We build underwater inspection equipment to order for harbour, dam and fish-farm contractors. They ask for a tethered underwater ROV with its own tether reel, to work with the surface console and power case we already sell.

1. Depth: rated for 300 m in sea water, vehicle sealed to IP68. The reel sees only spray.
2. Volume and cost: 40 sets a year, at most 20,000 euro to build each, including its share of tooling.
3. Vehicle size: it passes a boat hatch of 550 by 400 mm, is at most 850 mm long and weighs at most 30 kg.
4. Reel: at least 200 m of tether, at most 50 kg loaded, within 750 by 550 mm and 650 mm high with its plugs in. One person winds it. The vehicle must be able to work while tether is paid out.
5. Recovery: the vehicle is hauled out by its tether. Both tether ends and the locked reel take 450 N.
6. Supply: floating 400 V DC, 5 kW and 12.5 A at most, on a three-pole plug. A four-pole plug carries one data pair and an interlock loop that cuts the supply. Exposed metal around the 400 V must be earthed.
7. Station keeping: 100 N of lasting thrust in any level direction, without turning the vehicle.
8. Load: it picks up objects up to 45 mm thick and carries 3 kg, weighed in water, ahead of the bow while staying level. It must not drop them if power fails.
9. Sight: 1080p picture with its own light, from 40 degrees up to 40 degrees down. The pilot also needs depth and height above the seabed.
10. With power lost, the vehicle rises slowly.
11. Dives last up to four hours.
12. Customers replace a damaged thruster on deck with hand tools, without opening a pressure housing.

**Design reasoning**

**What the depth and the load ask for**

At 300 m the water presses with 1,025 × 9.81 × 300 = 3.0 MPa. That sizes every tube, cap and window. The 3 kg load weighs 29 N and hangs about 0.45 m ahead of the middle, so it pitches the vehicle with 13 N m. The 450 N haul runs through the tether's two clamps and the reel's lock.

**Eight thrusters in one layer**

Two thrusters along the keel and one across would be cheaper, but one thruster sideways gives less than half of the 100 N. I set four level ones at 45 degrees, so all four work ahead, astern and sideways. Each should give 45 N ahead and about 35 N astern at 0.5 N m. Two run each way, which makes 2 × (45 + 35) × 0.707 = 113 N. On a diagonal only two of them push, with 45 + 35 = 80 N.

Two upright thrusters abreast can't hold the 13 N m. Four, in pairs 234 mm apart, can: 36 N up at each bow one and 21 N down at each stern one carry the load and keep the vehicle level.

All eight sit 181 mm above the ground, which keeps the vehicle low enough for the hatch. The price is that each upright duct overlaps a housing by 13 mm in plan, so its jet is slightly shadowed.

**Motors that are allowed to get wet**

A dry motor needs a shaft seal that holds 3 MPa, eight times over. I use flooded brushless motors with encapsulated stators and water-lubricated polymer bushes. At 0.5 N m and 3,000 rpm the shaft gives 157 W. Ideal power for 45 N through this disc is about 67 W, so the thrust needs 43 per cent efficiency, which is plausible but unproven. For 100 N on a diagonal a motor needs 0.5 × 100 / 80 = 0.63 N m lasting, and a stator 14 mm long would give only 0.5. All eight are therefore 18 mm long, which gives 0.5 × 18 / 14 = 0.64 N m, at about 3,400 rpm. The 88 mm propeller runs in a 91 mm duct.

**A frame that weighs little under water**

A welded aluminium frame would need more foam to carry it. HDPE is lighter than water, doesn't corrode and is routed without tooling. Two 12 mm side plates, a 10 mm deck and a 10 mm floor are joined by tapped aluminium angles. The float is about 9 litres of 250 kg/m³ foam, which lifts some 7 kg. It sits on top and the ballast under the floor, so the vehicle rights itself.

**Two housings and one path for the heat**

One tube of equal inner area would have a 141 mm bore and need thicker caps, and would put the camera's signals beside the converters. I use two tubes of 110 mm outside and 100 mm bore, one for power and one for control. Their thinnest free wall is 4 mm, at the cradle seats. A long tube of that wall buckles at 2E/(1−ν²) × (4/104)³ = 8.8 MPa, nearly three times the load. The caps are 10 mm thick, 6 mm at the rim, and rest outside a 91 mm seal recess, which makes about 77 MPa as blank discs. Their ports may treble that locally, to 230 MPa against a yield of 276.

Two 2,200 W converters make 24 V. Each feeds one four-channel controller: 4 × 20 A at peak, against 92 A from the converter and 100 A through the controller. All four modules are screwed to a milled aluminium bridge, which a wedge lock presses against the tube wall. Through a 0.5 mm pad of 56 by 182 mm, an assumed 200 W costs about 3 K.

Each tube's mouth is wider than its seal bore as far as the lock screws, so the O-rings pass those holes untouched.

**A head that tilts instead of a dome**

A camera that tilts behind a fixed dome would leave the lamps pointing elsewhere. I put camera and lamps on one yoke, driven by a sealed servo through 45 degrees up and down. The head's 0.7 kg, less than 50 mm from the axis, asks for under 0.35 N m in air, against 1 N m rated. The flat acrylic windows see about 15 MPa.

**A gripper that holds without power**

A 28 mm gear motor turns an M6 screw in a push rod, and a pin on the rod closes both jaws through slanted slots. The screw's lead angle is 3.4 degrees, below the friction angle of about 6, so it holds when power fails. Water pushes the 10 mm rod inward with about 235 N. That helps closing; opening must overcome it, which the rated 400 N does. I count on 100 N at the tips with the jaws nearly shut, and on about half of that on a 45 mm object. Holding 3 kg at a friction of 0.3 takes 49 N. The tips open 62 mm.

**The reel**

A reel without a slip ring is simpler, but it has to be unplugged before it turns, and the pilot must fly while tether runs out. The slip ring sits in a sealed can inside the drum. On a 250 mm core, 8 layers of 32 turns make 278 m of 12 mm tether; hand winding loses about a tenth, so I take 250 m. A 10 mm pin locks the drum at 205 mm radius: 450 × 222 / 205 = 487 N. The crank is for winding slack tether, not for lifting the vehicle. Someone will still try, so the drum needs a pawl that stops the handle flying back and lifts clear while tether is paid out. The lock's twelve holes are too far apart for that: under 450 N the drum would gather up to 450 × 0.222 × 0.52 = 52 J on its way to the next one. A finer ratchet has to be worked out, with teeth, pawl and pivot that stand the blow.

The tether's power cores have 4.4 ohm there and back. At 7.1 A they heat the pack with 222 W, so a thermostat under the innermost turns opens the interlock at 55 °C.

**How 40 sets a year choose the processes**

Plates are routed, round pieces turned, and small odd shapes sintered in nylon. Only the duct is moulded: 320 a year of a bulky ring that would fill a powder bed. Its shape therefore has draft from a middle parting line. Motors, servo, connectors, slip ring and bearings are bought.

**Leads, assembly and service**

Thruster leads run along the floor in cushioned clips to plugs on the power housing's stern cap. Camera, lamps, servo, sounder and gripper plug into the control housing at the bow. Each housing has one working cap that carries its tray and all its leads, so it is wired on the bench and draws out in one piece. The other cap is blind. On the power housing it comes off first, because the wedge lock's screw is slackened from that end.

The floor is built up first with housings and gripper. Then come the side plates with the upright thrusters, the deck with the level ones and the head, and last the float. A level thruster comes off once the float's four bolts and its own four screws are out. An upright one comes away with its side plate, after 13 screws, and eight more free it. Either way, the lead is first unplugged from the outside of the cap and freed from its floor clips.

**Check against the brief**

1. Depth and IP68: to be tested under pressure, the tether cap first because of its ports. The reel's gasketed box and sealed plugs are to be tested under spray.
2. Cost: not costed. Routed HDPE, sintered nylon and a single mould serve it. Bought units, made pieces, assembly and the mould's share have to be priced against the 20,000 euro before release.
3. Vehicle size: met. It is 456 mm wide over the screw heads, 358 mm high with the camera fully up, and 766 mm long with the jaws open. Mass is estimated at 24.2 kg, to be weighed.
4. Reel: size met, at about 657 by 490 by 590 mm with the plug in and the handle out. Tether met, at 250 m. The slip ring keeps the power on while the drum turns; winding by one person is missed until a pawl stops the handle flying back, and is then to be tested. Mass is estimated at 43 kg, to be weighed. The tether is shorter than the depth rating, so a 300 m dive needs a longer one and a bigger drum, as this one holds 278 m at most.
5. Haul of 450 N: to be tested at both clamps and the lock. The reel is light enough to tip under it, so it must be lashed down. The straps go round its two lower cross bars.
6. Supply: current not shown yet. I estimate 11.9 A with all drives at peak, too close to the 12.5 A allowed while the converters' losses are assumed. It has to be measured before release, and the controllers' 20 A limit lowered if it comes out too high. The plugs are as asked: three poles for the supply and its earth, four for the data pair and the interlock loop. The plug's earth reaches the junction box and the hub can, and goes on through the tether's third core to the power housing. The left bearing housing would have only its bearing as a path, so it has its own earth lead from the junction box. Earthing is to be tested.
7. Thrust: to be tested in a tank. On the diagonals I expect 80 × 0.64 / 0.5 = 102 N. As the 80 N is an estimate, the test must show that the level motors reach 100 N and stand the heat. Ahead, astern and sideways I expect 113 N at 0.5 N m already.
8. Load: opening met, at 62 mm against 45. Grip is missed on a smooth round 45 mm object for want of margin: about 50 N against the 49 N needed, so the jaws must press harder. Half as much again, 75 N, takes 600 N on the rod. The gear motor is rated for 400 N there and its driver stops it at 500 N, so a stronger motor and a higher current limit have to be chosen too. Each stands about 20 degrees open there, but its teeth lean about 15 degrees inward, and tan 5° = 0.09 is well below the friction of 0.3. The flat tips meet the object at about 18 degrees, where tan 18° = 0.32, and may still squeeze it out however hard they press, so the pilot must take thick round objects between the teeth. Grip and level carrying are to be tested. The cam pin and the jaws' tails are the gripper's most highly stressed pieces, and have to be worked out anew for that force and the water's 235 N, 835 N together.
9. Sight: met, with 45 degrees each way against 40, a 1080p module, two lamps, a depth sensor and an echo sounder.
10. Rising: about 24.9 kg of sea water displaced against 24.2 kg, to be trimmed in a tank. A dam's fresh water gives only 24.9 / 1.025 = 24.3 kg, so a lighter set of ballast has to be worked out for it. Missed with 3 kg in the jaws: it then sinks and must be hauled up. More foam would hurry the empty vehicle up, so I ask the buyer whether hauling will do.
11. Four hours: to be tested. With the tether fully wound and all eight thrusters at 0.5 N m, I expect the thermostat to cut in before two hours. The computer must therefore cap the lasting current at 3.5 A, a limit that the design below still lacks. That current heats the pack with 4.4 × 3.5² = 54 W. At about 1,300 J/kg K, its 29 kg then take 29 × 1,300 × 35 / 54 = 24,400 s, or 6.8 hours, to warm from 20 to 55 °C, even if no heat escapes. A pack warm from the sun has less time, so a heating test must confirm the cap with one. Harder work for longer needs tether paid out, and that case is to be tested too. The 100 N of point 7 should fit under it: with at most four of the eight motors at work, about half the current makes a quarter of the heat.
12. Thruster change: met, though an upright one takes longer.

**Next steps**

The pawl and the stronger grip aren't in the model below yet.

1. Both hold up its release and are drawn first. The buyer's answer is needed by then too, as a no changes the float.
2. The current cap is programmed before release too. Its heating test can follow, before the first delivery.

design.py (build123d, millimetres) builds the pieces and their assembly, and ends with product, the parts list, where each made piece names the folder of its shop programs. Its other words: bodies: what moves as one, the first standing still; joins: how the copies of a body hold; joints: a tree, each at 0 in the pose drawn; after: joints that move first; holds_by: the pair that keeps a setting, or hand, or load; stops: copies that meet at the end of a range; loops: pins that close a linkage; couples: gears, screws, belts and cables; cables: drawn only; order: each copy with the way it comes from, and how far; show: about six seconds of the product at work; yearly: how many are made in a year; spec: the ratings, loads, sizes and flows of such a product; drives: what moves each axis; tools: tool points with their payload; balances: it walks, flies, swims or balances. Part 1 of 4:

FILE: design.py
"""Tethered inspection ROV: eight thrusters, tilting camera head, gripper, and its tether reel.

The bow points to -y and port is +x. Console and power case are cabinets of their own: the wiring ends at the reel's two plugs.
"""

import functools
import math
from collections import defaultdict

from build123d import *


# ---- Threads (ISO 261, ISO 273)
PITCH = {2.5: 0.45, 3: 0.5, 4: 0.7, 5: 0.8, 6: 1, 8: 1.25, 10: 1.5, 16: 1.5, 20: 1.5}
CLEAR = {3: 3.4, 4: 4.5, 5: 5.5, 6: 6.6, 8: 9}
PILOT, CLIP_PILOT = 2.3, 3.2  # for 2.9 and 4.2 thread-forming screws
TAB_THREAD, CAP_THREAD, LOCK_THREAD, LAMP_THREAD, COLLAR_THREAD, GRIP_CAP_THREAD = 6.2, 7, 5.5, 7, 6.3, 6.8  # depths of blind threads
CRANK_THREAD, RING_THREAD, HUB_THREAD, LEDGE_THREAD = 16, 5.8, 8, 5
WASHER_T = {3: 0.4, 4: 0.8, 5: 1, 6: 1.6, 8: 2}
FINE = 1  # pitch of the bezels and the M8 ports
SIDES = (-1, 1)
CORNERS = [(sx, sy) for sy in SIDES for sx in SIDES]

# ---- Frame
PLATE_T, HALF_SPAN, PLATE_EDGE = 12, 213, 2
PLATE_OUTLINE = [(-307, 0, 14), (243, 0, 20), (294, 75, 60), (294, 300, 45), (84, 300, 15), (58, 324, 15), (-58, 324, 15), (-84, 300, 15),
                 (-205, 300, 200), (-325, 274, 18), (-325, 236, 25), (-283, 180, 90), (-286, 80, 150), (-307, 35, 30)]
HAND_SLOT = [(-80, 270, 7), (80, 270, 7), (50, 304, 12), (-50, 304, 12)]
JET_WINDOW = [(156, 188, 7), (242, 188, 7), (246, 230, 7), (150, 230, 7)]
STERN_WINDOW = [(22, 36, 12), (158, 36, 6), (166, 58, 8), (240, 58, 20), (268, 100, 50), (250, 170, 35), (140, 170, 10), (132, 144, 10), (102, 144, 10), (94, 170, 10), (14, 170, 25), (30, 100, 150)]
BOW_WINDOW = [(-270, 36, 12), (-204, 36, 6), (-196, 58, 8), (-148, 58, 8), (-140, 36, 6), (-30, 36, 20), (-6, 100, 100), (-14, 170, 25), (-94, 170, 10), (-102, 144, 10), (-132, 144, 10), (-140, 170, 10), (-252, 170, 20), (-256, 90, 150)]
SHEET_T, FLOOR_Z, DECK_Z = 10, 20, 234
FLOOR_TOP, DECK_TOP = FLOOR_Z + SHEET_T, DECK_Z + SHEET_T
DECK_END, DECK_RECESS, RECESS_HALF = 282, 203, 92
DECK_WINDOW = (130, 220)
FLOOR_BOW, FLOOR_STERN = -256, 238
FLOOR_BOW_WINDOW = [(100, -212, 12), (176, -212, 8), (176, -74, 12), (100, -74, 12)]
FLOOR_GRIPPER_WINDOW = [(-100, -170, 12), (-176, -170, 12), (-176, -74, 12), (-100, -74, 12)]
FLOOR_STERN_WINDOW = [(96, 74, 25), (180, 74, 25), (180, 208, 25), (96, 208, 25)]
FLOOR_MIDDLE_WINDOW = (110, 70)
ANGLE_LEG, ANGLE_T, ANGLE_L, ANGLE_HOLE, SCREW_PAIR = 25, 6, 36, 15, 16
DECK_ANGLES, FLOOR_ANGLES = (-215, 0, 215), (-172, 0, 190)
ROD_D, ROD_AT, ROD_THREAD = 14, (-284, 22), 10
CLIP_W, CLIP_T, CLIP_SCREW, CLIP_BORES = 12, 1, 14, {"Small": 4.6, "Medium": 11.2, "Large": 13.6}  # cushioned clips for one lead, two or three, and four
SIDE_CLIP, STERN_CLIP, GRIPPER_CLIP, HEAD_CLIP_Y = (170, 45), (142, 214), (-72, -176), -190

# ---- Float
FLOAT_HALF, FLOAT_END, FLOAT_H, FLOAT_EDGE, FLOAT_RECESS, FLOAT_SPLAY = 200, 288, 60, 12, 180, 26
WELL_D, FLOAT_BOLT = 108, (48, 150)
ANGLE_POCKET, POCKET_R = (20, 52, 27), 9  # room for the deck's angles
SLEEVE_D, SLEEVE_WALL = 10, 1.5

# ---- Thrusters: the axis is z, the propeller's side +z, the pad +x
THRUSTER_Z, LEVEL_AT, LIFT_AT, TOE = 181, (140, 250), (150, 117), 45
DUCT_D, DUCT_BORE, DUCT_HALF, DRAFT = 100, 91, 25, 1
PAD_X, PAD_W, PAD_HOLES, PAD_SINK, PAD_BORE = 53, 28, 19, 4.5, 6.5
ARM_ANGLES, ARM_T, FOOT_W, FOOT_R, FOOT_Z, ARM_SCREW_R = (45, 135, 225, 315), 3, 7, (38, 47), (-23, -15), 49.3
HUB_D, BASE_Z, CONE_LIP, CONE_L, CONE_SCREW, CONE_SEAT = 38, (-28, -18), (35, 2), 30, 12.5, 3
TUBE_TOP, STATOR_Z, STATOR_D, STATOR_BORE = 5, (-15, 3), 27, 11
ROTOR_D, ROTOR_BORE, ROTOR_Z, SHAFT_D, END_PLAY = 34, 28, (-17, 11), 5, 0.25
BUSH_D, BUSH_OVERSIZE, BUSH_L, BUSH_FLANGE = 7, 0.04, 5, (11, 1)  # iglidur flanged bush 5 x 7 x 5
LEAD_R, LEAD_HOLE = 10.5, 6.4
PROP_D, PROP_PITCH, PROP_SEAT, PROP_SCREW, SPINNER_TOP, BLADES = 88, 75, 14, 9.5, 26, 3
BLADE_SECTIONS = [(13, 20, 3.2), (23, 27, 2.6), (34, 36, 2), (45, 44, 1.6)]  # radius, chord, thickness
BLOCK, BLOCK_HOLES = (32, 60, HALF_SPAN - LIFT_AT[0] - PAD_X), (16, 47)

# ---- Pressure housings: power to starboard, control to port
HOUSING_X, HOUSING_Z, TUBE_D, TUBE_BORE, TUBE_L = 58, 95, 110, 100, 280
SEAL_BORE, SEAL_L, FLANGE_T, FLANGE_BORE, PLUG_L = 101, 30, 10, 84, 28
MOUTH_BORE, MOUTH_L, MOUTH_CONE = 103.4, 8, 4  # the O-rings pass the lock holes untouched, and are squeezed on the cone behind them
PLUG_PLAY, MOUTH_TAPER = 0.25, (0.2, 1.2)  # the nose clears a seal bore that the wedge lock has pressed oval, and a taper on the pilot rounds the mouth
PLUG_GROOVES = [(96.2, -18, -14), (96.2, -25, -21)]  # root diameter, from, to: O-ring 96 x 3
FACE_GLAND = (90.8, 2)  # O-ring 84 x 2.5
LOCK_Z, LOCK_ANGLES = 4.5, (90, 210, 330)
PRY_W, PRY_H, PRY_R, PRY_ANGLES = 14, 2.5, 3, (30, 210)  # notches in which a screwdriver levers a flange out
CAP_T, CAP_SPIGOT, CAP_SCREW_R, PORT_R, PORT_COUNT, INNER_PORT = 6, 4, 50.5, 33, 10, (10.5, 3)
SOCKET_NUT, SOCKET_BODY, WET_PLUG = 5, (12, 12), (15.5, 20)  # underwater connectors: a socket's hexagon and body, a plug's diameter and length
TETHER_NUT, TETHER_BODY, TETHER_PLUG, PLUG_GRIP = 6, (22, 18), (30, 36), 10
BALLAST, BALLAST_HOLE, COUNTERSINK = (60, 120, 16), 30, 11.2  # under the floor
BALLAST_AT = [(50, 165), (-50, 165), (88, 10), (52, -112)]  # placed so that the vehicle floats level
CAP_Y = TUBE_L / 2 + FLANGE_T
CAP_INSIDE = CAP_Y - CAP_SPIGOT
WAIST = 1  # depth of the turned seats that locate the tubes in their cradles
CRADLE_T, CRADLE_Y, CRADLE_HALF, CRADLE_BOLT, STRAP_WALL, STRAP_EAR, CLAMP_GAP = 20, 55, 137, 128, 10, 23, 1
TRAY_T, TRAY_TOP, TRAY_BEND, TRAY_NECK = 3, -13, 4, 132
# end: the cap that a tray hangs on, bow (-1) or stern (1); tip: its far edge; tabs: (x, width) of each; tab_end and screws are heights and places on the cap
POWER_TRAY = dict(end=1, width=60, tip=55, tabs=[(-19, 12), (19, 12)], tab_end=7, screws=[(-19, 0), (19, 0)])
CONTROL_TRAY = dict(end=-1, width=77, tip=138, tabs=[(0, 40)], tab_end=-36, screws=[(-12, -30), (12, -30)])
BOARD_T, BOARD_R, BOARD_HOLE, SPACER_H = 1.6, 2, 3.2, 5
BOARD_Z = TRAY_TOP + SPACER_H
INLET_BOARD, INLET_Y, INLET_HOLES = (56, 58), 103, (48, 50)
CONVERTER, CONVERTER_Y, CONVERTER_HOLES = (61, 116.8, 12.7), -49.5, (50.8, 106.7)  # DOSA full brick
ESC, ESC_Y, ESC_HOLES = (60, 44, 13), 32, (52, 36)
MAIN_BOARD, MAIN_Y, MAIN_HOLES = (70, 94), -60, (62, 56)
# The heat bridge: converters and controllers lie on its spine, and a wedge lock presses its shoe on a thermal pad against the tube
BRIDGE_Y, SHOE_W, SHOE_TOP, SPINE_T, SPINE_TOP, SPINE_END, HEAT_PAD = (-108, 74), 56, -36, 12, 41, 54, 0.5
BRIDGE_R = TUBE_BORE / 2 - HEAT_PAD
WEDGE, WEDGE_Y = (8, 130), -35
LEDGE_SCREWS, LEDGE_PLAY = [(0, 61), (0, 69)], 0.5  # shoulder screws let the bridge find the wall without bending the tray
LINK_FUSE, LINK_FUSE_AT = (12, 24, 12), (-40, 18)
COMPUTER, COMPUTER_Y, COMPUTER_HOLES, COMPUTER_OFFSET, COMPUTER_POST = (56, 85), 38, (49, 58), -10, 20  # Raspberry Pi 4, M2.5
COMPUTER_SOCKETS = [(-19, 14.5, 17.5, 16), (-1, 14.5, 17.5, 16), (17.75, 16, 21.3, 13.5)]  # two USB and Ethernet: x, width, depth, height
MODEM, MODEM_Y, MODEM_HOLES = (56, 38), 108, (48, 30)
PROBE_Y, PROBE_L = 95, 33  # each leak probe reaches to 1 above the bottom of its tube
MAIN_PLUGS = {"gripper": (-26, -37), "servo": (-13, -38), "lamp 1": (-1.5, -38), "lamp 2": (9, -38), "sounder": (23, -40),
              "supply": (-24, 40), "link": (20, 40), "computer": (-6.5, 40), "modem": (-8, 32), "leak": (29, -16)}
INLET_PLUGS = {"tether": (-6.5, 22.5), "pair": (17.5, 14.5), "link": (24, 0), "pulses": (17.5, -2), "out 1": (-11, -22), "out 2": (5.5, -22), "leak": (24, -17.3)}

# ---- Camera head: the tilt axis is x, and it looks along -y
HEAD_AT, HEAD_DOWN, HEAD_SWING = (0, -222, 285), 25, 45
YOKE_HALF, CHEEK_T, CHEEK_R, VISOR_Y, VISOR_Z, WALL_Y, WALL_X = 74, 6, 13, (-40, -10), (26, 32), (-20, -15), 31
RING_D, RING_Y, EAR_W, EAR_Z, SLIT = 56, (-34, -15), 16, -32, 2
CAMERA_Z, CAMERA_TAIL, LAMP_X, LAMP_SCREW = 2, 22, 50, 12.5
LAMP = dict(d=34, body=33, thread=30, bores=[(16, 5), (20, 28)], window=5, port=16, flat=15.5, heel=0.5, waist=10)
CAMERA = dict(d=46, body=82, thread=42, bores=[(32, 5)], window=8, port=66, flat=22, heel=4, waist=22)
NOSE_L, RELIEF, BEZEL_LIP, PORT_FLAT = 10, 2, 2, 16
BEZEL_GAP = 1.5  # the bezel still clamps the thinnest cast acrylic that ISO 7823-1 allows
GLAND_LAND, GLAND_W, GLAND_H = 1, 2, 1.2  # face groove for an O-ring of 1.5 cord
SERVO_X, SERVO_R, SERVO_TAIL, HORN_D, HORN_T, HORN_PCD = (-63.5, -28), 11, 36, 20, 4, 14
STAND_Y, SERVO_SCREWS, POST_X, POST_SCREWS = 28, (-57, -35), (42.5, 66.5), (48, 61)
STAND_H, STAND_W = HEAD_AT[2] - DECK_TOP - SERVO_R, 18
SERVO_LEAD = sum(SERVO_SCREWS) / 2
LEAD_SLOT = 6.6  # the servo's lead is laid in with its plug on; deck and stand open opposite ways, and so shut it in

# ---- Gripper: the axis is z, forward from the jaws' pivots, and y is up
GRIP_AT, GRIP_YAW, GRIP_D = (-62, -380, 62), 20, 36
STROKE, JAW_SWING, JAW_PIVOT, PIN_Z, PIN_D, PIN_L = 13.5, 22.5, 10, -22, 5, 34
PIVOT_D, PIVOT_L, PIVOT_HOLE, SLOT_W = 4, 20, 4.1, 5.2
SLIDER, SLIDER_R, SLIDER_HOLE, OVERTRAVEL = (9, 8), 2, 5.1, 1.5  # blocks spread the pin's force over the slots, which run on past shut
# A jaw's tail, along its slot from the pin with the jaw shut: deepest at the root of the wall that closes it, and waisted where it passes the other jaw's hub
TAIL = [(-9, -7.5, 6), (3, -7.5, 10), (10, -6, 8), (17, -7.5, 6), (27, -6), (35, 6), (17, 17, 10), (-9, 6.5, 6)]
LINER_CUTTER, LINER_AT, LINER_T, LINER_PROUD, LINER_X = 80, (36, -36), 4, 0.8, (22, 60)  # rubber pad in a groove along the teeth
JAW_T, TAIL_T, FINGER_T, JAW_HUB, FINGER_FROM = 15, 5, 10, 6.5, 12
FINGER = [(0, -JAW_HUB), (9, -JAW_HUB, 3.5), (16, -1, 6), (24, 0, 4), (28, -3, 1), (33, 1, 4), (39, -3, 1), (44, -1, 4), (49, -6, 1), (55, -4, 4), (63, -10, 1), (80, -10, 1), (80, -7, 2), (66, -2, 40), (46, 8, 40), (22, 11, 30), (0, JAW_HUB)]
COLLAR_Z, FORK_Z, FORK_W, FLAT_Z, COLLAR_SPIGOT = (-32, 7), -32.5, JAW_T + 0.4, -9, (28, -56)
FORK_FLAT = PIVOT_L - FORK_W / 2
COLLAR_GROOVE, COLLAR_LOCK = (24.8, -52.7, -50), -37  # O-ring 25 x 2
GRIP_STEP, FRONT_MOUTH_L, REAR_MOUTH_L, GRIP_CONE = 2, 9, 8, 3.5  # each mouth is wider than its O-ring as far as the lock holes
ROD_BORE, ROD_BUSH, ROD_GLANDS = 10.2, (12, 8), [(12.3, -47, -45), (12.3, -53, -51)]  # two O-rings 9.5 x 1.5 bear on the stainless rod
BAND, GRIP_END, GRIP_WEB, MOTOR_BORE, MOTOR_PILOT, MOTOR_SCREW = (39, -46), -207, (-92, -88), 30, 12, 9
GRIP_CAP, GRIP_CAP_GROOVE, GRIP_CAP_LOCK = (6, 20), (26.8, 13.5, 16.2), 4.5  # O-ring 27 x 2
PUSH_D, PUSH_Z, TONGUE_T, TONGUE_Z, PUSH_LEAD_IN, PUSH_THREAD = 10, (-82, -17.5), 4.8, -40, (8.5, 2.5), 22
GRIP_MOTOR, SCREW_TIP, DRIVER_Z = (28, 70), -62, (-187, -173)
SADDLE_Z, SADDLE_HALF, SADDLE_BOLT, SADDLE_WALL, SADDLE_EAR = (-155, -188), 33, 27, 5, 14

# ---- Echo sounder and tether anchor
HOOD_Y, HOOD_FOOT, HOOD_TOP, HOOD_H, HOOD_WALL, HOOD_SCREW = -197, (106, 66), (86, 56), 50, 3, 36
COVER, COVER_T, COVER_SCREWS, SOUNDER_SCREW = [(44, -21, 2), (36, 20, 2)], 1.5, [(-20, 14), (20, 14)], 17  # the hood's front cover, from that face's middle
SOUNDER_D, SOUNDER_WINDOW, SOUNDER_THREAD = 47, 42, 6
ANCHOR_Y, ANCHOR_T, ANCHOR_W, ANCHOR_FOOT, ANCHOR_EYE, ANCHOR_HOLE, ANCHOR_SLOT = 228, 4, 34, 80, 21, 20.5, 13  # low, so that the trays draw out past it
ANCHOR_HOLES, ANCHOR_HOLES_Y = (18, 34), -44
TETHER_D, POWER_LEAD, SIGNAL_LEAD = 12, 5.5, 4.5

# ---- Reel: its axis is x
REEL_AT, REEL_YAW, REEL_Z, REEL_HALF = (-810, 66), -14.5, 276, 227
REEL_OUTLINE = [(245, 0, 14), (245, 540, 25), (118, 540, 20), (78, 590, 25)]  # the stern half
REEL_FOOT, REEL_SLOT = [(160, 22, 15), (182, 0, 15)], [(88, 528, 8), (58, 564, 12)]
REEL_WINDOW = [(22, 76, 10), (76, 22, 10), (205, 22, 20), (205, 150, 20), (165, 195, 20), (22, 195, 20)]  # a quarter, about the axis
BAR, BAR_EDGE, BAR_Y, BAR_Z, BAR_THREAD = 25, 1.5, 220, (58, 497), 16
T_SLOT, BAR_CORE = [(3, 0), (3, -2), (6, -2), (6, -4.5), (3, -6.5)], 6.8  # 25 x 25 slotted profile: half a slot, from the face
GUSSET, GUSSET_W, GUSSET_T, GUSSET_HOLE = 36, 20, 4, 22
GUARD_L, GUARD_T = 90, 4
PACK_X, PACK_R, DRUM_D, DRUM_T = (-211, 177), 222, 450, 8
CORE_D, CORE_WALL, TIE_D, TIE_THREAD = 250, 6, 16, 14
TIE_R = CORE_D / 2 - CORE_WALL - TIE_D / 2
CORE_SCREW, CORE_SINK = 30, 0.3  # one sunk screw in each tie rod drives the core, two at either end, so that the pipe can grow with heat
STUB_FLANGE, STUB_PCD, STUB_D, STUB_BORE, SQUARE = (76, 8), 58, 30, 16, 14
HUB_FLANGE, CAN_D, CAN_L, CAN_END, CAN_PORT = (TUBE_D, 14), 92, 112, 10, (0, 28)  # a sealed can inside the drum holds the slip ring and the tether's end
SLIP_RING, SLIP_FLANGE, SLIP_PCD, SLIP_SHAFT, SLIP_FLATS, SLIP_STACK = (54, 66), (76, 3), 66, 14, 12, (28, 6, 60)
TORQUE_PLATE = (62, 22, 3)  # keeps the slip ring's shaft still
BEARING = (25, 47, 12)  # 6005-2RS
SEAT_D, SEAT_FLANGE, SEAT_PCD, SEAT_BORE, RING_PCD, DRUM_PLAY = 56, (80, 8), 68, 41, 50, 0.2
BOX, BOX_H, BOX_WALL, BOX_SCREW, SIGNAL_AT, BREATHER_AT, POWER_Z = 96, 40, 5, 40, (28, 14), (28, -24), 21
EARTH_AT, CAP_EARTH_AT, SEAT_EARTH_AT, LUG_T = (-12, 26), (0, 19), (-21, 21), 1.2  # inside the box and the tether cap, and on the left bearing housing
GASKET_T, GASKET_GAP, BOX_SINK = 1.5, 1.2, (8, 4.5)
CRANK_X, CRANK_T, CRANK_R, CRANK_ENDS = 249, 8, 170, (18, 13)
HANDLE_D, HANDLE_L, HANDLE_FOOT = 22, 60, (16, 2)  # fold-away handle
DRAG_AT, TEE_NUT = (-150, 0), (12, 11)  # on the left plate, away from the crank; it only keeps the drum from overrunning
LOCK_R, LOCK_HOLES, LOCK_PIN, LOCK_HOLE, LOCK_STROKE, PLUNGER = 205, 12, 10, 10.5, 9, (19, 22)  # index plunger M20 x 1.5 that locks the drum
REEL_OUT = REEL_HALF + PLATE_T

UP = (Align.CENTER, Align.CENTER, Align.MIN)
DOWN = (Align.CENTER, Align.CENTER, Align.MAX)
CUT = Mode.SUBTRACT


# ---- Sketches and cutters
def rounded(corners, plane=Plane.XY):
    """A polygon of (x, y) or (x, y, corner radius)."""
    turn = sum(a[0] * b[1] - b[0] * a[1] for a, b in zip(corners, corners[1:] + corners[:1]))
    with BuildSketch(plane) as sketch:
        Polygon(*[c[:2] for c in (corners if turn > 0 else corners[::-1])], align=None)
        for x, y, radius in (c for c in corners if len(c) == 3):
            fillet(sketch.vertices().sort_by_distance((x, y, 0))[0], radius)
    return sketch.sketch


def flipped(corners, sx=1, sy=1):
    return [(sx * x, sy * y, *rest) for x, y, *rest in corners]


def both_sides(half):
    return half + flipped(half, -1)[::-1]


def all_round(quarter):
    return both_sides(flipped(quarter, 1, -1)[::-1] + quarter)


def half_section(outside, inside=None):
    """The section of a turned piece from its outside and its bore, as (diameter, z) with z rising."""
    inside = inside or [(0, outside[0][1]), (0, outside[-1][1])]
    return rounded([(d / 2, *rest) for d, *rest in outside + inside[::-1]], Plane.XZ)


def groove(root, z0, z1, crest):
    return half_section([(crest, z0), (crest, z1)], [(root, z0), (root, z1)])


def lead_slot(at, sy):
    """A slot for the servo's lead, open to the bow (-1) or the stern (1)."""
    with BuildSketch() as sketch:
        with Locations((at[0], at[1] + sy * STAND_W / 2)):
            SlotCenterToCenter(STAND_W, LEAD_SLOT, rotation=90)
    return sketch.sketch


@functools.cache
def tapped(d, depth):
    """A blind tapped hole, down from z = 0, drilled two pitches deeper than its thread."""
    with BuildPart() as hole:
        Cylinder(d / 2, depth, align=DOWN)
        Cylinder((d - PITCH[d]) / 2, depth + 2 * PITCH[d], align=DOWN)
    return hole.part


def facing(point, way, x=None):
    """A place whose z points along way."""
    return Location(Plane(origin=point, x_dir=x, z_dir=way))


def polar(r, angle):
    return r * math.cos(math.radians(angle)), r * math.sin(math.radians(angle))


def circle_of(r, count, first=0):
    return [polar(r, first + k * 360 / count) for k in range(count)]


def grid(size, x=0, y=0):
    return [(x + sx * size[0] / 2, y + sy * size[1] / 2) for sx, sy in CORNERS]


def radial(r, z, angles):
    return [facing((*polar(r, a), z), (*polar(1, a), 0)) for a in angles]


def flat(place):
    return place.position.X, place.position.Y


# ---- Where the units stand
LEVEL = [facing((sx * LEVEL_AT[0], sy * LEVEL_AT[1], THRUSTER_Z), (-sx * polar(1, TOE)[1], sy * polar(1, TOE)[0], 0), (0, 0, 1)) for sx, sy in CORNERS]
LIFT = [facing((sx * LIFT_AT[0], sy * LIFT_AT[1], THRUSTER_Z), (0, 0, 1), (sx, 0, 0)) for sx, sy in CORNERS]
PAD = [facing((PAD_X, y, z), (1, 0, 0)) for y, z in grid((PAD_HOLES, PAD_HOLES))]
POWER, CONTROL = (Pos(sx * HOUSING_X, 0, HOUSING_Z) for sx in SIDES)
HEAD_BASE = Pos(HEAD_AT)
HEAD = HEAD_BASE * Rot(HEAD_DOWN, 0, 0)
GRIPPER = Pos(GRIP_AT) * Rot(0, 0, GRIP_YAW) * Rot(90, 0, 0)
REEL = Pos(*REEL_AT, 0) * Rot(0, 0, REEL_YAW)
DRUM = REEL * Pos(0, 0, REEL_Z)

# ---- Hole patterns that two pieces share
ANGLE_X = HALF_SPAN - ANGLE_HOLE
PAIR = [s * SCREW_PAIR / 2 for s in SIDES]
PLATE_M5 = [(y + e, z + ANGLE_HOLE) for ys, z in ((FLOOR_ANGLES, FLOOR_TOP), (DECK_ANGLES, DECK_TOP)) for y in ys for e in PAIR] + [ROD_AT]
PLATE_M4 = [p for sy in SIDES for p in grid(BLOCK_HOLES, sy * LIFT_AT[1], THRUSTER_Z)]
WELLS = [flat(at) for at in LIFT]
FLOAT_BOLTS = [(sx * FLOAT_BOLT[0], sy * FLOAT_BOLT[1]) for sx, sy in CORNERS]
DECK_M5 = [(sx * ANGLE_X, y + e) for sx in SIDES for y in DECK_ANGLES for e in PAIR]
DECK_PADS = [flat(at * hole) for at in LEVEL for hole in PAD]
DECK_M4 = [(x, HEAD_AT[1] + STAND_Y) for x in SERVO_SCREWS + POST_SCREWS]
DECK_LEAD = (SERVO_LEAD, HEAD_AT[1] + STAND_Y)
FLOOR_M5 = [(sx * ANGLE_X, y + e) for sx in SIDES for y in FLOOR_ANGLES for e in PAIR]
CRADLE_BOLTS = grid((2 * CRADLE_BOLT, 2 * CRADLE_Y))
SADDLE_BOLTS = [flat(GRIPPER * Pos(s * SADDLE_BOLT, 0, z)) for s in SIDES for z in SADDLE_Z]
ANCHOR_SCREWS = grid(ANCHOR_HOLES, 0, ANCHOR_HOLES_Y)
ANCHOR_BOLTS = [(x, y + ANCHOR_Y) for x, y in ANCHOR_SCREWS]
HOOD_SCREWS = [(s * HOOD_SCREW, HOOD_Y) for s in SIDES]
BALLAST_SCREWS = [(x, y + s * BALLAST_HOLE) for x, y in BALLAST_AT for s in SIDES]
FLOOR_CLIPS = [("Medium", Pos(sx * SIDE_CLIP[0], sy * SIDE_CLIP[1], FLOOR_TOP) * Rot(0, 0, 90 + 90 * sx)) for sx, sy in CORNERS]
FLOOR_CLIPS += [("Large", Pos(sx * STERN_CLIP[0], STERN_CLIP[1], FLOOR_TOP) * Rot(0, 0, 90)) for sx in SIDES] + [("Small", Pos(*GRIPPER_CLIP, FLOOR_TOP) * Rot(0, 0, 180))]
HEAD_CLIP = Pos(0, HEAD_CLIP_Y, DECK_Z) * Rot(0, 180, 0)
FLOOR_PILOTS, DECK_PILOT = [flat(at * Pos(CLIP_SCREW, 0)) for _, at in FLOOR_CLIPS], flat(HEAD_CLIP * Pos(CLIP_SCREW, 0))
PORTS = circle_of(PORT_R, PORT_COUNT)
INNER_PORTS = [(s * INNER_PORT[0], INNER_PORT[1]) for s in SIDES]
CONTROL_PORTS, BLIND_PORTS = PORTS[:6] + INNER_PORTS + PORTS[-1:], [PORTS[1], PORTS[4]]
CAP_SCREWS = circle_of(CAP_SCREW_R, 6)
SPINE_SCREWS = {name: grid(holes[::-1], y) for name, holes, y in (("converter", CONVERTER_HOLES, CONVERTER_Y), ("controller", ESC_HOLES, ESC_Y))}  # (y, z)
COMPUTER_SCREWS = grid(COMPUTER_HOLES, 0, COMPUTER_Y + COMPUTER_OFFSET)
POWER_TRAY_HOLES = grid(INLET_HOLES, 0, INLET_Y)
CONTROL_TRAY_HOLES = grid(MAIN_HOLES, 0, MAIN_Y) + grid(MODEM_HOLES, 0, MODEM_Y)
BARS = [(sy * BAR_Y, z) for z in BAR_Z for sy in SIDES]
GUSSET_BOLTS = [(y, z + math.copysign(BAR / 2 + GUSSET_HOLE, REEL_Z - z)) for y, z in BARS]
TIES, STUB_SCREWS, SEAT_SCREWS = circle_of(TIE_R, 4, 45), circle_of(STUB_PCD / 2, 4, 45), circle_of(SEAT_PCD / 2, 4)
BOX_SCREWS, RING_SCREWS = grid((2 * BOX_SCREW, 2 * BOX_SCREW)), circle_of(RING_PCD / 2, 2, 45)
SLIP_SCREWS, LOCK_RING, LOCK_AT = circle_of(SLIP_PCD / 2, 4), circle_of(LOCK_R, LOCK_HOLES), (-LOCK_R, 0)


# ---- Frame and float
def make_side_plate():
    with BuildPart() as plate:
        with BuildSketch():
            add(rounded(PLATE_OUTLINE))
            for window in (HAND_SLOT, JET_WINDOW, flipped(JET_WINDOW, -1), STERN_WINDOW, BOW_WINDOW):
                add(rounded(window), mode=CUT)
        extrude(amount=PLATE_T)
        fillet(plate.edges().group_by(Axis.Z)[0] + plate.edges().group_by(Axis.Z)[-1], PLATE_EDGE)
        for size, holes in ((5, PLATE_M5), (4, PLATE_M4)):
            with Locations(*holes):
                Hole(CLEAR[size] / 2)
    return plate.part


def make_deck():
    with BuildPart() as deck:
        with BuildSketch():
            add(rounded(all_round([(HALF_SPAN, DECK_END - 30, 10), (FLOAT_HALF - 5, DECK_END, 20), (RECESS_HALF, DECK_END, 15), (RECESS_HALF, DECK_RECESS, 10)])))
            RectangleRounded(*DECK_WINDOW, 25, mode=CUT)
            with Locations(*WELLS):
                Circle(WELL_D / 2, mode=CUT)
            add(lead_slot(DECK_LEAD, -1), mode=CUT)
        extrude(amount=SHEET_T)
        for size, holes in ((6, FLOAT_BOLTS), (5, DECK_M5), (4, DECK_M4)):
            with Locations(*holes):
                Hole(CLEAR[size] / 2)
        with Locations(*[(x, y, SHEET_T) for x, y in DECK_PADS]):
            CounterBoreHole(CLEAR[3] / 2, PAD_BORE / 2, PAD_SINK)
        with Locations(DECK_PILOT):
            Hole(CLIP_PILOT / 2)
    return deck.part


def make_floor_plate():
    with BuildPart() as floor:
        with BuildSketch():
            add(rounded(both_sides([(HALF_SPAN - 20, FLOOR_BOW, 10), (HALF_SPAN, FLOOR_BOW + 30, 10), (HALF_SPAN, FLOOR_STERN, 15)])))
            for window in (FLOOR_BOW_WINDOW, FLOOR_GRIPPER_WINDOW, FLOOR_STERN_WINDOW, flipped(FLOOR_STERN_WINDOW, -1)):
                add(rounded(window), mode=CUT)
            RectangleRounded(*FLOOR_MIDDLE_WINDOW, 15, mode=CUT)
            with Locations((0, HOOD_Y)):
                Circle(SOUNDER_WINDOW / 2, mode=CUT)
        extrude(amount=SHEET_T)
        for size, holes in ((6, CRADLE_BOLTS), (5, FLOOR_M5 + SADDLE_BOLTS + ANCHOR_BOLTS), (4, HOOD_SCREWS)):
            with Locations(*holes):
                Hole(CLEAR[size] / 2)
        with Locations(*BALLAST_SCREWS):
            Hole(3)  # for M5 heat-set inserts
        with Locations(*FLOOR_PILOTS):
            Hole(CLIP_PILOT / 2)
    return floor.part


def cable_clip(size):
    """The cables run along y, and the screw's tab lies toward +x."""
    r = CLIP_BORES[size] / 2
    with BuildPart() as clip:
        with BuildSketch(Plane.XZ):
            Rectangle(CLIP_SCREW + CLIP_W / 2, CLIP_T, align=Align.MIN)
            with Locations((0, r + CLIP_T)):
                Circle(r + CLIP_T)
                Circle(r, mode=CUT)
        extrude(amount=CLIP_W / 2, both=True)
        with Locations((CLIP_SCREW, 0)):
            Hole(CLEAR[4] / 2)
    return clip.part


ANGLE_HOLES = [facing((ANGLE_HOLE, y, 0), (0, 0, -1)) for y in PAIR] + [facing((0, y, ANGLE_HOLE), (-1, 0, 0)) for y in PAIR]


def make_frame_angle():
    with BuildPart() as angle:
        section = [(0, 0), (ANGLE_LEG, 0), (ANGLE_LEG, ANGLE_T), (ANGLE_T, ANGLE_T), (ANGLE_T, ANGLE_LEG), (0, ANGLE_LEG)]
        extrude(rounded(section, Plane.XZ), amount=ANGLE_L / 2, both=True)
        with Locations(*ANGLE_HOLES):
            Cylinder(2.5, ANGLE_T, align=DOWN, mode=CUT)
    return angle.part


def ends_of(length):
    return [facing((0, 0, s * length / 2), (0, 0, s)) for s in SIDES]


def make_cross_rod():
    with BuildPart() as rod:
        Cylinder(ROD_D / 2, 2 * HALF_SPAN)
        with Locations(*ends_of(2 * HALF_SPAN)):
            add(tapped(5, ROD_THREAD), mode=CUT)
    return rod.part


BALLAST_HOLES = [facing((0, s * BALLAST_HOLE, -BALLAST[2]), (0, 0, -1)) for s in SIDES]


def make_ballast():
    with BuildPart() as block:
        Box(*BALLAST, align=DOWN)
        with Locations(*BALLAST_HOLES):
            CounterSinkHole(CLEAR[5] / 2, COUNTERSINK / 2, counter_sink_angle=90)
    return block.part


FLOAT_OUTLINE = all_round([(FLOAT_HALF, FLOAT_END, 24), (RECESS_HALF, FLOAT_END, 20), (RECESS_HALF, FLOAT_RECESS + FLOAT_SPLAY, 15), (RECESS_HALF - FLOAT_SPLAY, FLOAT_RECESS, 15)])
ANGLE_POCKETS = [(sx * FLOAT_HALF, y) for sx in SIDES for y in DECK_ANGLES]


def make_float():
    with BuildPart() as foam:
        extrude(rounded(FLOAT_OUTLINE), amount=FLOAT_H)
        fillet(foam.edges().group_by(Axis.Z)[-1], FLOAT_EDGE)
        with Locations(*WELLS):
            Hole(WELL_D / 2)
        with Locations(*FLOAT_BOLTS):
            Hole(SLEEVE_D / 2 + 0.1)
        with BuildSketch():
            with Locations(*ANGLE_POCKETS):
                RectangleRounded(2 * ANGLE_POCKET[0], ANGLE_POCKET[1], POCKET_R)
        extrude(amount=ANGLE_POCKET[2], mode=CUT)
    return foam.part


def make_float_sleeve():
    with BuildPart() as sleeve:
        Cylinder(SLEEVE_D / 2, FLOAT_H, align=UP)
        Hole(SLEEVE_D / 2 - SLEEVE_WALL)
    return sleeve.part


# ---- Thruster
ARM_SCREW_Z = sum(FOOT_Z) / 2
DUCT_SCREWS = radial(ARM_SCREW_R, ARM_SCREW_Z, ARM_ANGLES)


def make_duct(drilled=True):
    """Moulded, parted at z = 0; a slide forms the pad."""
    with BuildPart() as duct:
        outside = [(DUCT_D - 0.8, -DUCT_HALF, 1), (DUCT_D, 0), (DUCT_D - 0.5, 10, 150), (DUCT_D - 2, DUCT_HALF, 0.9)]
        inside = [(DUCT_BORE + 0.8, -DUCT_HALF, 1), (DUCT_BORE, 0), (DUCT_BORE + 0.4, 14, 40), (DUCT_BORE + 3, DUCT_HALF, 0.9)]
        revolve(half_section(outside, inside), Axis.Z)
        with BuildSketch(Plane.YZ.offset(PAD_X)):
            RectangleRounded(PAD_W, PAD_W, 4)
            for size in ((PAD_HOLES - 8, PAD_W - 5), (PAD_W - 5, PAD_HOLES - 8)):  # cored between the four bosses
                RectangleRounded(*size, 1.5, mode=CUT)
        extrude(amount=-6, taper=-DRAFT)
        with Locations(*PAD):
            Cylinder(2, 6, align=DOWN, mode=CUT)  # for heat-set inserts
        with BuildSketch(Plane.XY.offset(FOOT_Z[1])):  # pockets for the arms' feet
            with PolarLocations(FOOT_R[1] + 0.1, len(ARM_ANGLES), ARM_ANGLES[0]):
                Rectangle(4, FOOT_W + 0.4, align=(Align.MAX, Align.CENTER))
        extrude(amount=-12, taper=-DRAFT, mode=CUT)
        with Locations(*[Rot(0, 0, angle) * Pos(ARM_SCREW_R, 0, ARM_SCREW_Z) * Rot(0, 0.6, 0) * Pos(0, 0, 4) for angle in ARM_ANGLES]):
            Box(2, 20, 12, align=(Align.MIN, Align.CENTER, Align.MAX), mode=CUT)  # flats for the screws' heads
        if drilled:
            with Locations(*DUCT_SCREWS):
                Hole(CLEAR[3] / 2, 4)
    return duct.part


CONE_SCREWS = [(0, s * CONE_SCREW) for s in SIDES]


def make_motor_base():
    z0, z1 = BASE_Z
    lip_d, lip_h = CONE_LIP
    with BuildPart() as base:
        outside = [(lip_d - 1.3, z0), (lip_d - 0.3, z0 + 0.5), (lip_d - 0.3, z0 + lip_h), (HUB_D, z0 + lip_h), (HUB_D, z1), (STATOR_BORE + 3, z1),
                   (STATOR_BORE + 3, STATOR_Z[0]), (STATOR_BORE - 0.4, STATOR_Z[0]), (STATOR_BORE - 0.4, TUBE_TOP - 0.5), (STATOR_BORE - 1.2, TUBE_TOP)]
        revolve(half_section(outside), Axis.Z)
        for angle in ARM_ANGLES:
            arm = [(HUB_D / 2 - 1, z0 + lip_h), (FOOT_R[0] + 1, FOOT_Z[0]), (FOOT_R[0] + 1, FOOT_Z[1]), (HUB_D / 2 - 1, z1 - 0.5)]
            extrude(rounded(arm, Plane.XZ.rotated((0, 0, angle))), amount=ARM_T / 2, both=True)
        with Locations(*[Rot(0, 0, angle) * Pos(sum(FOOT_R) / 2, 0, ARM_SCREW_Z) for angle in ARM_ANGLES]):
            Box(FOOT_R[1] - FOOT_R[0], FOOT_W, FOOT_Z[1] - FOOT_Z[0])
        with Locations(*radial(FOOT_R[1], ARM_SCREW_Z, ARM_ANGLES)):
            Cylinder(PILOT / 2, 8, align=DOWN, mode=CUT)
        Hole(BUSH_D / 2)
        with Locations((-LEAD_R, 0, z1)):
            Cylinder(LEAD_HOLE / 2, z1 - z0, align=DOWN, mode=CUT)
        with Locations(*CONE_SCREWS):
            Hole(PILOT / 2)
    return base.part


def make_motor_cone():
    z0 = BASE_Z[0]
    lip_d, lip_h = CONE_LIP
    with BuildPart() as cone:
        with BuildSketch(Plane.XZ):
            with Locations((0, z0)):
                Ellipse(HUB_D / 2, CONE_L)
                Rectangle(HUB_D, 2 * CONE_L, align=(Align.MIN, Align.MAX), mode=Mode.INTERSECT)
            with Locations((lip_d / 2, z0)):
                Rectangle((HUB_D - lip_d) / 2, lip_h, align=(Align.MIN, Align.MIN))
        revolve(axis=Axis.Z)
        with Locations((0, 0, z0)):
            Cylinder(6, 12, align=DOWN, mode=CUT)  # room for the shaft's nut
        with Locations((-LEAD_R, 0)):
            Hole(LEAD_HOLE / 2, 3 * CONE_L)
        with Locations(*[facing((x, y, z0 - CONE_SEAT), (0, 0, -1)) for x, y in CONE_SCREWS]):
            Cylinder(3.1, CONE_L, align=UP, mode=CUT)
            Cylinder(CLEAR[3] / 2, CONE_SEAT, align=DOWN, mode=CUT)
    return cone.part


PROP_SCREWS = [(s * PROP_SCREW, 0) for s in SIDES]


def make_propeller(hand=1):
    with BuildPart() as blade:
        for r, chord, thickness in BLADE_SECTIONS:
            with BuildSketch(Plane.YZ.offset(r)):
                SlotOverall(chord, thickness, rotation=hand * math.degrees(math.atan(PROP_PITCH / (2 * math.pi * r))))
        loft()
        Cylinder(PROP_D / 2, 2 * DUCT_HALF, mode=Mode.INTERSECT)
    with BuildPart() as propeller:
        revolve(half_section([(HUB_D, ROTOR_Z[0] + 1), (HUB_D, PROP_SEAT + 3, 12), (12, SPINNER_TOP, 10)]), Axis.Z)
        with PolarLocations(0, BLADES):
            add(blade.part)
        with Locations((0, 0, ROTOR_Z[1])):
            Cylinder(ROTOR_D / 2 + 0.15, 2 * DUCT_HALF, align=DOWN, mode=CUT)
        with Locations(*[(x, y, SPINNER_TOP) for x, y in PROP_SCREWS]):
            CounterBoreHole(CLEAR[3] / 2, 3.1, SPINNER_TOP - PROP_SEAT)
    return propeller.part


def make_left_propeller():
    return make_propeller(-1)


def make_stator():
    with BuildPart() as stator:
        revolve(groove(STATOR_BORE, *STATOR_Z, STATOR_D), Axis.Z)
    return stator.part


NUT_Z = BASE_Z[0] - BUSH_FLANGE[1] - END_PLAY
SHAFT_END = NUT_Z - 7


def make_rotor():
    roof = TUBE_TOP + BUSH_FLANGE[1] + END_PLAY
    with BuildPart() as rotor:
        shaft = [(4, SHAFT_END), (4, NUT_Z), (SHAFT_D - 0.04, NUT_Z), (SHAFT_D - 0.04, roof)]
        revolve(half_section(shaft + [(ROTOR_BORE, roof), (ROTOR_BORE, ROTOR_Z[0]), (ROTOR_D, ROTOR_Z[0]), (ROTOR_D, ROTOR_Z[1])]), Axis.Z)
        with Locations(*PROP_SCREWS):
            Hole(1.5)
    return rotor.part


def make_bush():
    flange_d, flange_t = BUSH_FLANGE
    with BuildPart() as bush:
        revolve(half_section([(BUSH_D + BUSH_OVERSIZE, flange_t - BUSH_L), (BUSH_D + BUSH_OVERSIZE, 0), (flange_d, 0), (flange_d, flange_t)]), Axis.Z)
        Hole(SHAFT_D / 2 + 0.02)
    return bush.part


def make_thruster_block():
    with BuildPart() as block:
        with BuildSketch():
            RectangleRounded(*BLOCK[:2], 4)
        extrude(amount=BLOCK[2])
        with Locations(*grid(BLOCK_HOLES)):
            Hole(2)
        with Locations(*[(x, y, BLOCK[2]) for x, y in grid((PAD_HOLES, PAD_HOLES))]):
            CounterBoreHole(CLEAR[3] / 2, PAD_BORE / 2, PAD_SINK)
    return block.part


# ---- Pressure housings
TUBE_MOUTH = [(d, TUBE_L / 2 - depth) for d, depth in
              [(TUBE_BORE, SEAL_L + 1), (SEAL_BORE, SEAL_L), (SEAL_BORE, MOUTH_L + MOUTH_CONE), (MOUTH_BORE, MOUTH_L), (MOUTH_BORE, 0.3), (MOUTH_BORE + 0.6, 0)]]
TUBE_IN = flipped(TUBE_MOUTH, 1, -1)[::-1] + TUBE_MOUTH
TUBE_OUT = [(TUBE_D - 1, -TUBE_L / 2), (TUBE_D, 0.5 - TUBE_L / 2), (TUBE_D, TUBE_L / 2 - 0.5), (TUBE_D - 1, TUBE_L / 2)]
TUBE_SEAT = TUBE_D - 2 * WAIST
TUBE_WAISTS = [(TUBE_SEAT, s * CRADLE_Y - CRADLE_T / 2 - 0.1, s * CRADLE_Y + CRADLE_T / 2 + 0.1) for s in SIDES]
TUBE_HOLES = [hole for s in SIDES for hole in radial(TUBE_D / 2, s * (TUBE_L / 2 - LOCK_Z), LOCK_ANGLES)]


def make_housing_tube():
    with BuildPart() as tube:
        revolve(half_section(TUBE_OUT, TUBE_IN), Axis.Z)
        for waist in TUBE_WAISTS:
            revolve(groove(*waist, TUBE_D), Axis.Z, mode=CUT)
        with Locations(*TUBE_HOLES):
            Cylinder(CLEAR[3] / 2, 6, align=DOWN, mode=CUT)
    return tube.part


PLUG_D, MOUTH_FIT = SEAL_BORE - PLUG_PLAY, MOUTH_BORE - 0.1
FLANGE_OUT = [(PLUG_D - 2, -PLUG_L), (PLUG_D, 1 - PLUG_L), (PLUG_D, -MOUTH_L - 0.7), (MOUTH_FIT - MOUTH_TAPER[0], 0.5 - MOUTH_L), (MOUTH_FIT, 0.5 - MOUTH_L + MOUTH_TAPER[1]),
              (MOUTH_FIT, 0), (TUBE_D - 1, 0), (TUBE_D, 0.5), (TUBE_D, FLANGE_T - 0.5), (TUBE_D - 1, FLANGE_T)]
PRY_FROM = MOUTH_FIT / 2 + 0.2
FLANGE_IN = [(FLANGE_BORE + 2, -PLUG_L), (FLANGE_BORE, 1 - PLUG_L), (FLANGE_BORE, FLANGE_T - FACE_GLAND[1]), (FACE_GLAND[0], FLANGE_T - FACE_GLAND[1]), (FACE_GLAND[0], FLANGE_T)]
FLANGE_LOCKS = radial(MOUTH_FIT / 2, -LOCK_Z, LOCK_ANGLES)
FLANGE_HOLES = [Pos(x, y, FLANGE_T) for x, y in CAP_SCREWS]


def make_seal_flange():
    with BuildPart() as flange:
        revolve(half_section(FLANGE_OUT, FLANGE_IN), Axis.Z)
        for seat in PLUG_GROOVES:
            revolve(groove(*seat, TUBE_D), Axis.Z, mode=CUT)
        with Locations(*FLANGE_LOCKS):
            add(tapped(3, LOCK_THREAD), mode=CUT)
        with Locations(*FLANGE_HOLES):
            add(tapped(3, CAP_THREAD), mode=CUT)
        with BuildSketch():
            with PolarLocations(PRY_FROM, len(PRY_ANGLES), PRY_ANGLES[0]):
                RectangleRounded(PRY_W, PRY_W, PRY_R, align=(Align.MIN, Align.CENTER))
        extrude(amount=PRY_H, mode=CUT)
    return flange.part


CAP_OUT = [(FLANGE_BORE - 1.1, -CAP_SPIGOT), (FLANGE_BORE - 0.1, 0.5 - CAP_SPIGOT), (FLANGE_BORE - 0.1, 0), (TUBE_D, 0), (TUBE_D, CAP_T - 1), (TUBE_D - 2, CAP_T)]
POWER_TABS, CONTROL_TABS, (CAP_EARTH,) = ([facing((x, y, -CAP_SPIGOT), (0, 0, -1)) for x, y in points] for points in (POWER_TRAY["screws"], CONTROL_TRAY["screws"], [CAP_EARTH_AT]))


def cap_with(ports, inner_threads=(), tether=False):
    with BuildPart() as cap:
        revolve(half_section(CAP_OUT), Axis.Z)
        with Locations(*CAP_SCREWS):
            Hole(CLEAR[3] / 2)
        with Locations(*ports):
            Hole(5)  # M10 x 1.5
        for at in inner_threads:
            with Locations(at):
                add(tapped(4, TAB_THREAD), mode=CUT)
        if tether:
            Hole(10)  # M20 x 1.5
    return cap.part


def make_end_cap():
    return cap_with(BLIND_PORTS)


def make_tether_cap():
    return cap_with(PORTS, POWER_TABS + [CAP_EARTH], tether=True)


def make_control_cap():
    return cap_with(CONTROL_PORTS, CONTROL_TABS)


def cradle(centres, seat_d, half, height, bolt):
    """A block under round seats; their axes are at y = 0."""
    with BuildPart() as block:
        with BuildSketch():
            add(rounded([(-half, -height), (half, -height), (half, -CLAMP_GAP), (-half, -CLAMP_GAP)]))
            with Locations(*[(x, 0) for x in centres]):
                Circle(seat_d / 2, mode=CUT)
            if len(centres) > 1:
                Rectangle(centres[1], seat_d / 2.5, mode=CUT)
        extrude(amount=CRADLE_T / 2, both=True)
        with Locations(*[facing((s * bolt[0], 0, 0), (0, 1, 0)) for s in SIDES]):
            Hole(CLEAR[bolt[1]] / 2)
    return block.part


def strap(centres, seat_d, half, wall, ear, bolt):
    """The arch that the bolts draw down on those seats."""
    with BuildPart() as arch:
        with BuildSketch() as outline:
            with Locations(*[(x, 0) for x in centres]):
                Circle(seat_d / 2 + wall)
            Rectangle(2 * half, 2 * ear)
            fillet([v for v in outline.vertices() if v.Y > 0 and abs(v.X) < half - 1], 4.5)
            with Locations((0, CLAMP_GAP)):
                Rectangle(4 * half, 2 * half, align=(Align.CENTER, Align.MAX), mode=CUT)
            with Locations(*[(x, 0) for x in centres]):
                Circle(seat_d / 2, mode=CUT)
            if len(centres) > 1:
                Rectangle(centres[1], seat_d / 2.5, mode=CUT)
        extrude(amount=CRADLE_T / 2, both=True)
        with Locations(*[facing((s * bolt[0], 0, 0), (0, 1, 0)) for s in SIDES]):
            Hole(CLEAR[bolt[1]] / 2)
    return arch.part


def make_cradle():
    return cradle((-HOUSING_X, HOUSING_X), TUBE_SEAT, CRADLE_HALF, HOUSING_Z - FLOOR_TOP, (CRADLE_BOLT, 6))


def make_housing_strap():
    return strap((-HOUSING_X, HOUSING_X), TUBE_SEAT, CRADLE_HALF, STRAP_WALL, STRAP_EAR, (CRADLE_BOLT, 6))


TRAY_UNDER = TRAY_TOP - TRAY_T


def tray_plan(spec):
    return rounded(both_sides([(spec["width"] / 2, spec["tip"], 3), (spec["width"] / 2, spec["end"] * TRAY_NECK, 3)]))

def tray(spec, *holes):
    end, tab_end = spec["end"], spec["tab_end"]
    outer, inner = (TRAY_UNDER, TRAY_TOP) if tab_end > TRAY_TOP else (TRAY_TOP, TRAY_UNDER)
    tab = [(TRAY_NECK, outer), (CAP_INSIDE, outer, TRAY_BEND + TRAY_T), (CAP_INSIDE, tab_end), (CAP_INSIDE - TRAY_T, tab_end), (CAP_INSIDE - TRAY_T, inner, TRAY_BEND), (TRAY_NECK, inner)]
    with BuildPart() as sheet:
        with BuildSketch(Plane.XY.offset(TRAY_UNDER)):
            add(tray_plan(spec))
        extrude(amount=TRAY_T)
        for x, width in spec["tabs"]:
            extrude(rounded(flipped(tab, end), Plane.YZ.offset(x)), amount=width / 2, both=True)
        for d, points in holes:
            with Locations(*[(x, y, TRAY_TOP) for x, y in points]):
                Hole(d / 2, TRAY_T)
        with Locations(*[facing((x, end * CAP_INSIDE, z), (0, end, 0)) for x, z in spec["screws"]]):
            Hole(CLEAR[4] / 2, TRAY_T)
    return sheet.part


def make_power_tray():
    return tray(POWER_TRAY, (3, POWER_TRAY_HOLES), (CLEAR[4], LEDGE_SCREWS))


def make_control_tray():
    return tray(CONTROL_TRAY, (3, CONTROL_TRAY_HOLES), (2.5, COMPUTER_SCREWS))


BRIDGE_L, BRIDGE_MIDDLE, LEDGE_TOP = BRIDGE_Y[1] - BRIDGE_Y[0], sum(BRIDGE_Y) / 2, TRAY_UNDER - LEDGE_PLAY
SPINE_HOLES = [facing((SPINE_T / 2, y, z), (1, 0, 0)) for points in SPINE_SCREWS.values() for y, z in points]
LEDGE_HOLES = [Pos(x, y, LEDGE_TOP) for x, y in LEDGE_SCREWS]


def make_heat_bridge():
    with BuildPart() as bridge:
        with BuildSketch(Plane.XZ.offset(-BRIDGE_MIDDLE)):
            Circle(BRIDGE_R)
            with Locations((0, SHOE_TOP)):
                Rectangle(SHOE_W, BRIDGE_R, align=(Align.CENTER, Align.MAX), mode=Mode.INTERSECT)
                Rectangle(SPINE_T, SPINE_TOP - SHOE_TOP, align=(Align.CENTER, Align.MIN))
        extrude(amount=BRIDGE_L / 2, both=True)
        with Locations((0, SPINE_END, LEDGE_TOP)):
            Box(SHOE_W, BRIDGE_L, TUBE_BORE, align=(Align.CENTER, Align.MIN, Align.MIN), mode=CUT)
        with Locations(*SPINE_HOLES):
            Hole(1.5, SPINE_T)
        with Locations(*LEDGE_HOLES):
            add(tapped(3, LEDGE_THREAD), mode=CUT)
    return bridge.part


def make_thermal_pad():
    with BuildPart() as pad:
        with BuildSketch(Plane.XZ.offset(-BRIDGE_MIDDLE)):
            Circle(TUBE_BORE / 2)
            Circle(BRIDGE_R, mode=CUT)
            Rectangle(SHOE_W, TUBE_BORE, align=(Align.CENTER, Align.MAX), mode=Mode.INTERSECT)
        extrude(amount=BRIDGE_L / 2, both=True)
    return pad.part


def make_wedge_lock():
    """Drawn tight; slack, it is 1.5 lower. Its screw is reached from the tube's bow mouth."""
    width, length = WEDGE
    with BuildPart() as wedge:
        with BuildSketch(Plane.XZ.offset(-WEDGE_Y)):
            Circle(TUBE_BORE / 2)
            with Locations((0, SPINE_TOP)):
                Rectangle(width, TUBE_BORE, align=(Align.CENTER, Align.MIN), mode=Mode.INTERSECT)
        extrude(amount=length / 2, both=True)
        with Locations(facing((0, WEDGE_Y - length / 2, SPINE_TOP + width / 2), (0, -1, 0))):
            Cylinder(2.75, 3, align=UP)
    return wedge.part


def bare_board(size, holes):
    with BuildPart() as board:
        with BuildSketch():
            RectangleRounded(*size, BOARD_R)
            with Locations(*grid(holes)):
                Circle(BOARD_HOLE / 2, mode=CUT)
        extrude(amount=BOARD_T)
    return board.part


def make_inlet_board():
    return bare_board(INLET_BOARD, INLET_HOLES)


def make_interface_board():
    return bare_board(MAIN_BOARD, MAIN_HOLES)


def make_computer():
    with BuildPart() as computer:
        with BuildSketch():
            RectangleRounded(*COMPUTER, 3)
            with Locations(*grid(COMPUTER_HOLES, 0, COMPUTER_OFFSET)):
                Circle(1.35, mode=CUT)
        extrude(amount=BOARD_T)
        with Locations((0, COMPUTER_OFFSET, BOARD_T)):
            Box(40, 56, 12, align=UP)  # heat sink and sensor board
        for x, width, depth, height in COMPUTER_SOCKETS:
            with Locations((x, COMPUTER[1] / 2 + 2, BOARD_T)):
                Box(width, depth, height, align=(Align.CENTER, Align.MAX, Align.MIN))
    return computer.part


def make_link_fuse():
    with BuildPart() as holder:
        Box(*LINK_FUSE, align=UP)
    return holder.part


def make_modem():
    with BuildPart() as modem:
        add(bare_board(MODEM, MODEM_HOLES))
        with Locations((0, 0, BOARD_T)):
            Box(38, 30, 12, align=UP)
    return modem.part


def power_module(size, holes):
    """Its aluminium base is on z = 0."""
    with BuildPart() as module:
        with BuildSketch():
            RectangleRounded(*size[:2], 2)
        extrude(amount=size[2])
        with Locations(*grid(holes)):
            Hole(CLEAR[3] / 2)
    return module.part


def make_leak_probe():
    with BuildPart() as probe:
        Box(16, 10, 2, align=DOWN)
        Cylinder(3, PROBE_L, align=DOWN)
    return probe.part


def fitting(thread, length, across, nut, body, bore=0):
    """A threaded bulkhead fitting that bears on z = 0: hexagon, then a round body (diameter, height)."""
    with BuildPart() as part:
        Cylinder(thread / 2, length, align=DOWN)
        with BuildSketch():
            RegularPolygon(across / 2, 6, major_radius=False)
        extrude(amount=nut)
        with Locations((0, 0, nut)):
            Cylinder(body[0] / 2, body[1], align=UP)
        chamfer(part.edges().group_by(Axis.Z)[-1], 1)
        if bore:
            Hole(bore / 2)
    return part.part


# ---- Camera head
RING_SCREW_Y = sum(RING_Y) / 2
HORN_SCREWS = circle_of(HORN_PCD / 2, 4, 45)
LAMP_SCREWS = [(s * LAMP_SCREW, 0) for s in SIDES]


def make_yoke():
    inner = YOKE_HALF - CHEEK_T
    with BuildPart() as yoke:
        visor = [(VISOR_Y[0], VISOR_Z[0]), (VISOR_Y[1], VISOR_Z[0]), (VISOR_Y[1], VISOR_Z[1], 2), (VISOR_Y[0], VISOR_Z[1], 2)]
        extrude(rounded(visor, Plane.YZ), amount=YOKE_HALF, both=True)
        cheek = [(VISOR_Y[0], VISOR_Z[0]), (VISOR_Y[0], 8, 8), (WALL_Y[0] - 2, -CHEEK_R - 4, 4), (CHEEK_R, -CHEEK_R, 12), (CHEEK_R, 8, 12), (VISOR_Y[1], VISOR_Z[0])]
        for s in SIDES:
            extrude(rounded(cheek, Plane.YZ.offset(s * inner)), amount=s * CHEEK_T)
            wall = [(s * WALL_X, -CHEEK_R, 5), (s * inner, -CHEEK_R), (s * inner, VISOR_Z[0]), (s * WALL_X, VISOR_Z[0])]
            extrude(rounded(wall, Plane.XZ.offset(-WALL_Y[1])), amount=WALL_Y[1] - WALL_Y[0])
        with BuildSketch(Plane.XZ.offset(-RING_Y[1])):  # slit ring that clamps the camera
            with Locations((0, CAMERA_Z)):
                Circle(RING_D / 2)
            with Locations((0, EAR_Z + 2)):
                RectangleRounded(EAR_W, 14, 1)
                Rectangle(SLIT, 30, mode=CUT)
            with Locations((0, CAMERA_Z)):
                Circle(CAMERA["d"] / 2, mode=CUT)
        extrude(amount=RING_Y[1] - RING_Y[0])
        with Locations(facing((0, RING_SCREW_Y, EAR_Z), (1, 0, 0))):
            Hole(CLEAR[3] / 2, EAR_W)
        with Locations(*[facing((s * LAMP_X + x, WALL_Y[1], 0), (0, 1, 0)) for s in SIDES for x, _ in LAMP_SCREWS]):
            Hole(CLEAR[3] / 2, 6)
        with Locations(*[facing((-YOKE_HALF, y, z), (-1, 0, 0)) for y, z in HORN_SCREWS]):
            Hole(CLEAR[3] / 2, CHEEK_T)
        with Locations(facing((YOKE_HALF, 0, 0), (1, 0, 0))):
            Hole(SHAFT_D / 2, CHEEK_T)
    return yoke.part


def pod_face(pod):
    return pod["body"] + NOSE_L


def pod_profile(pod):
    """Outside and bore of a lamp's or the camera's body."""
    d, body, thread, face = pod["d"], pod["body"], pod["thread"], pod_face(pod)
    outside = [(d - 2 * pod["heel"], 0), (d, pod["heel"]), (d, body - 0.5), (d - 1, body), (thread, body), (thread, face - 0.7), (thread - 1.4, face)]
    inside, below = [(0, 0)], 0
    for bore, floor in pod["bores"]:
        inside += [(below, floor), (bore, floor)]
        below = bore
    return outside, inside + [(below, face)]


def pod_gland(pod):
    root = pod["bores"][-1][0] + 2 * GLAND_LAND
    return root, pod_face(pod) - GLAND_H, pod_face(pod), root + 2 * GLAND_W


def pod_relief(pod):
    return pod["thread"] - 1.6, pod["body"], pod["body"] + RELIEF


def pod_port(pod):
    return facing((0, -pod["flat"], pod["port"]), (0, -1, 0))


def pod_body(pod, screws=()):
    with BuildPart() as body:
        revolve(half_section(*pod_profile(pod)), Axis.Z)
        revolve(groove(*pod_relief(pod), pod["d"]), Axis.Z, mode=CUT)
        revolve(groove(*pod_gland(pod)), Axis.Z, mode=CUT)
        with Locations((0, -pod["flat"], pod["port"])):
            Box(pod["d"], 5, PORT_FLAT, align=(Align.CENTER, Align.MAX, Align.CENTER), mode=CUT)
        with Locations(pod_port(pod)):
            Cylinder(4, pod["flat"], align=DOWN, mode=CUT)  # M8 x 1 penetrator
        for x, y in screws:
            with Locations(facing((x, y, 0), (0, 0, -1))):
                add(tapped(3, LAMP_THREAD), mode=CUT)
    return body.part
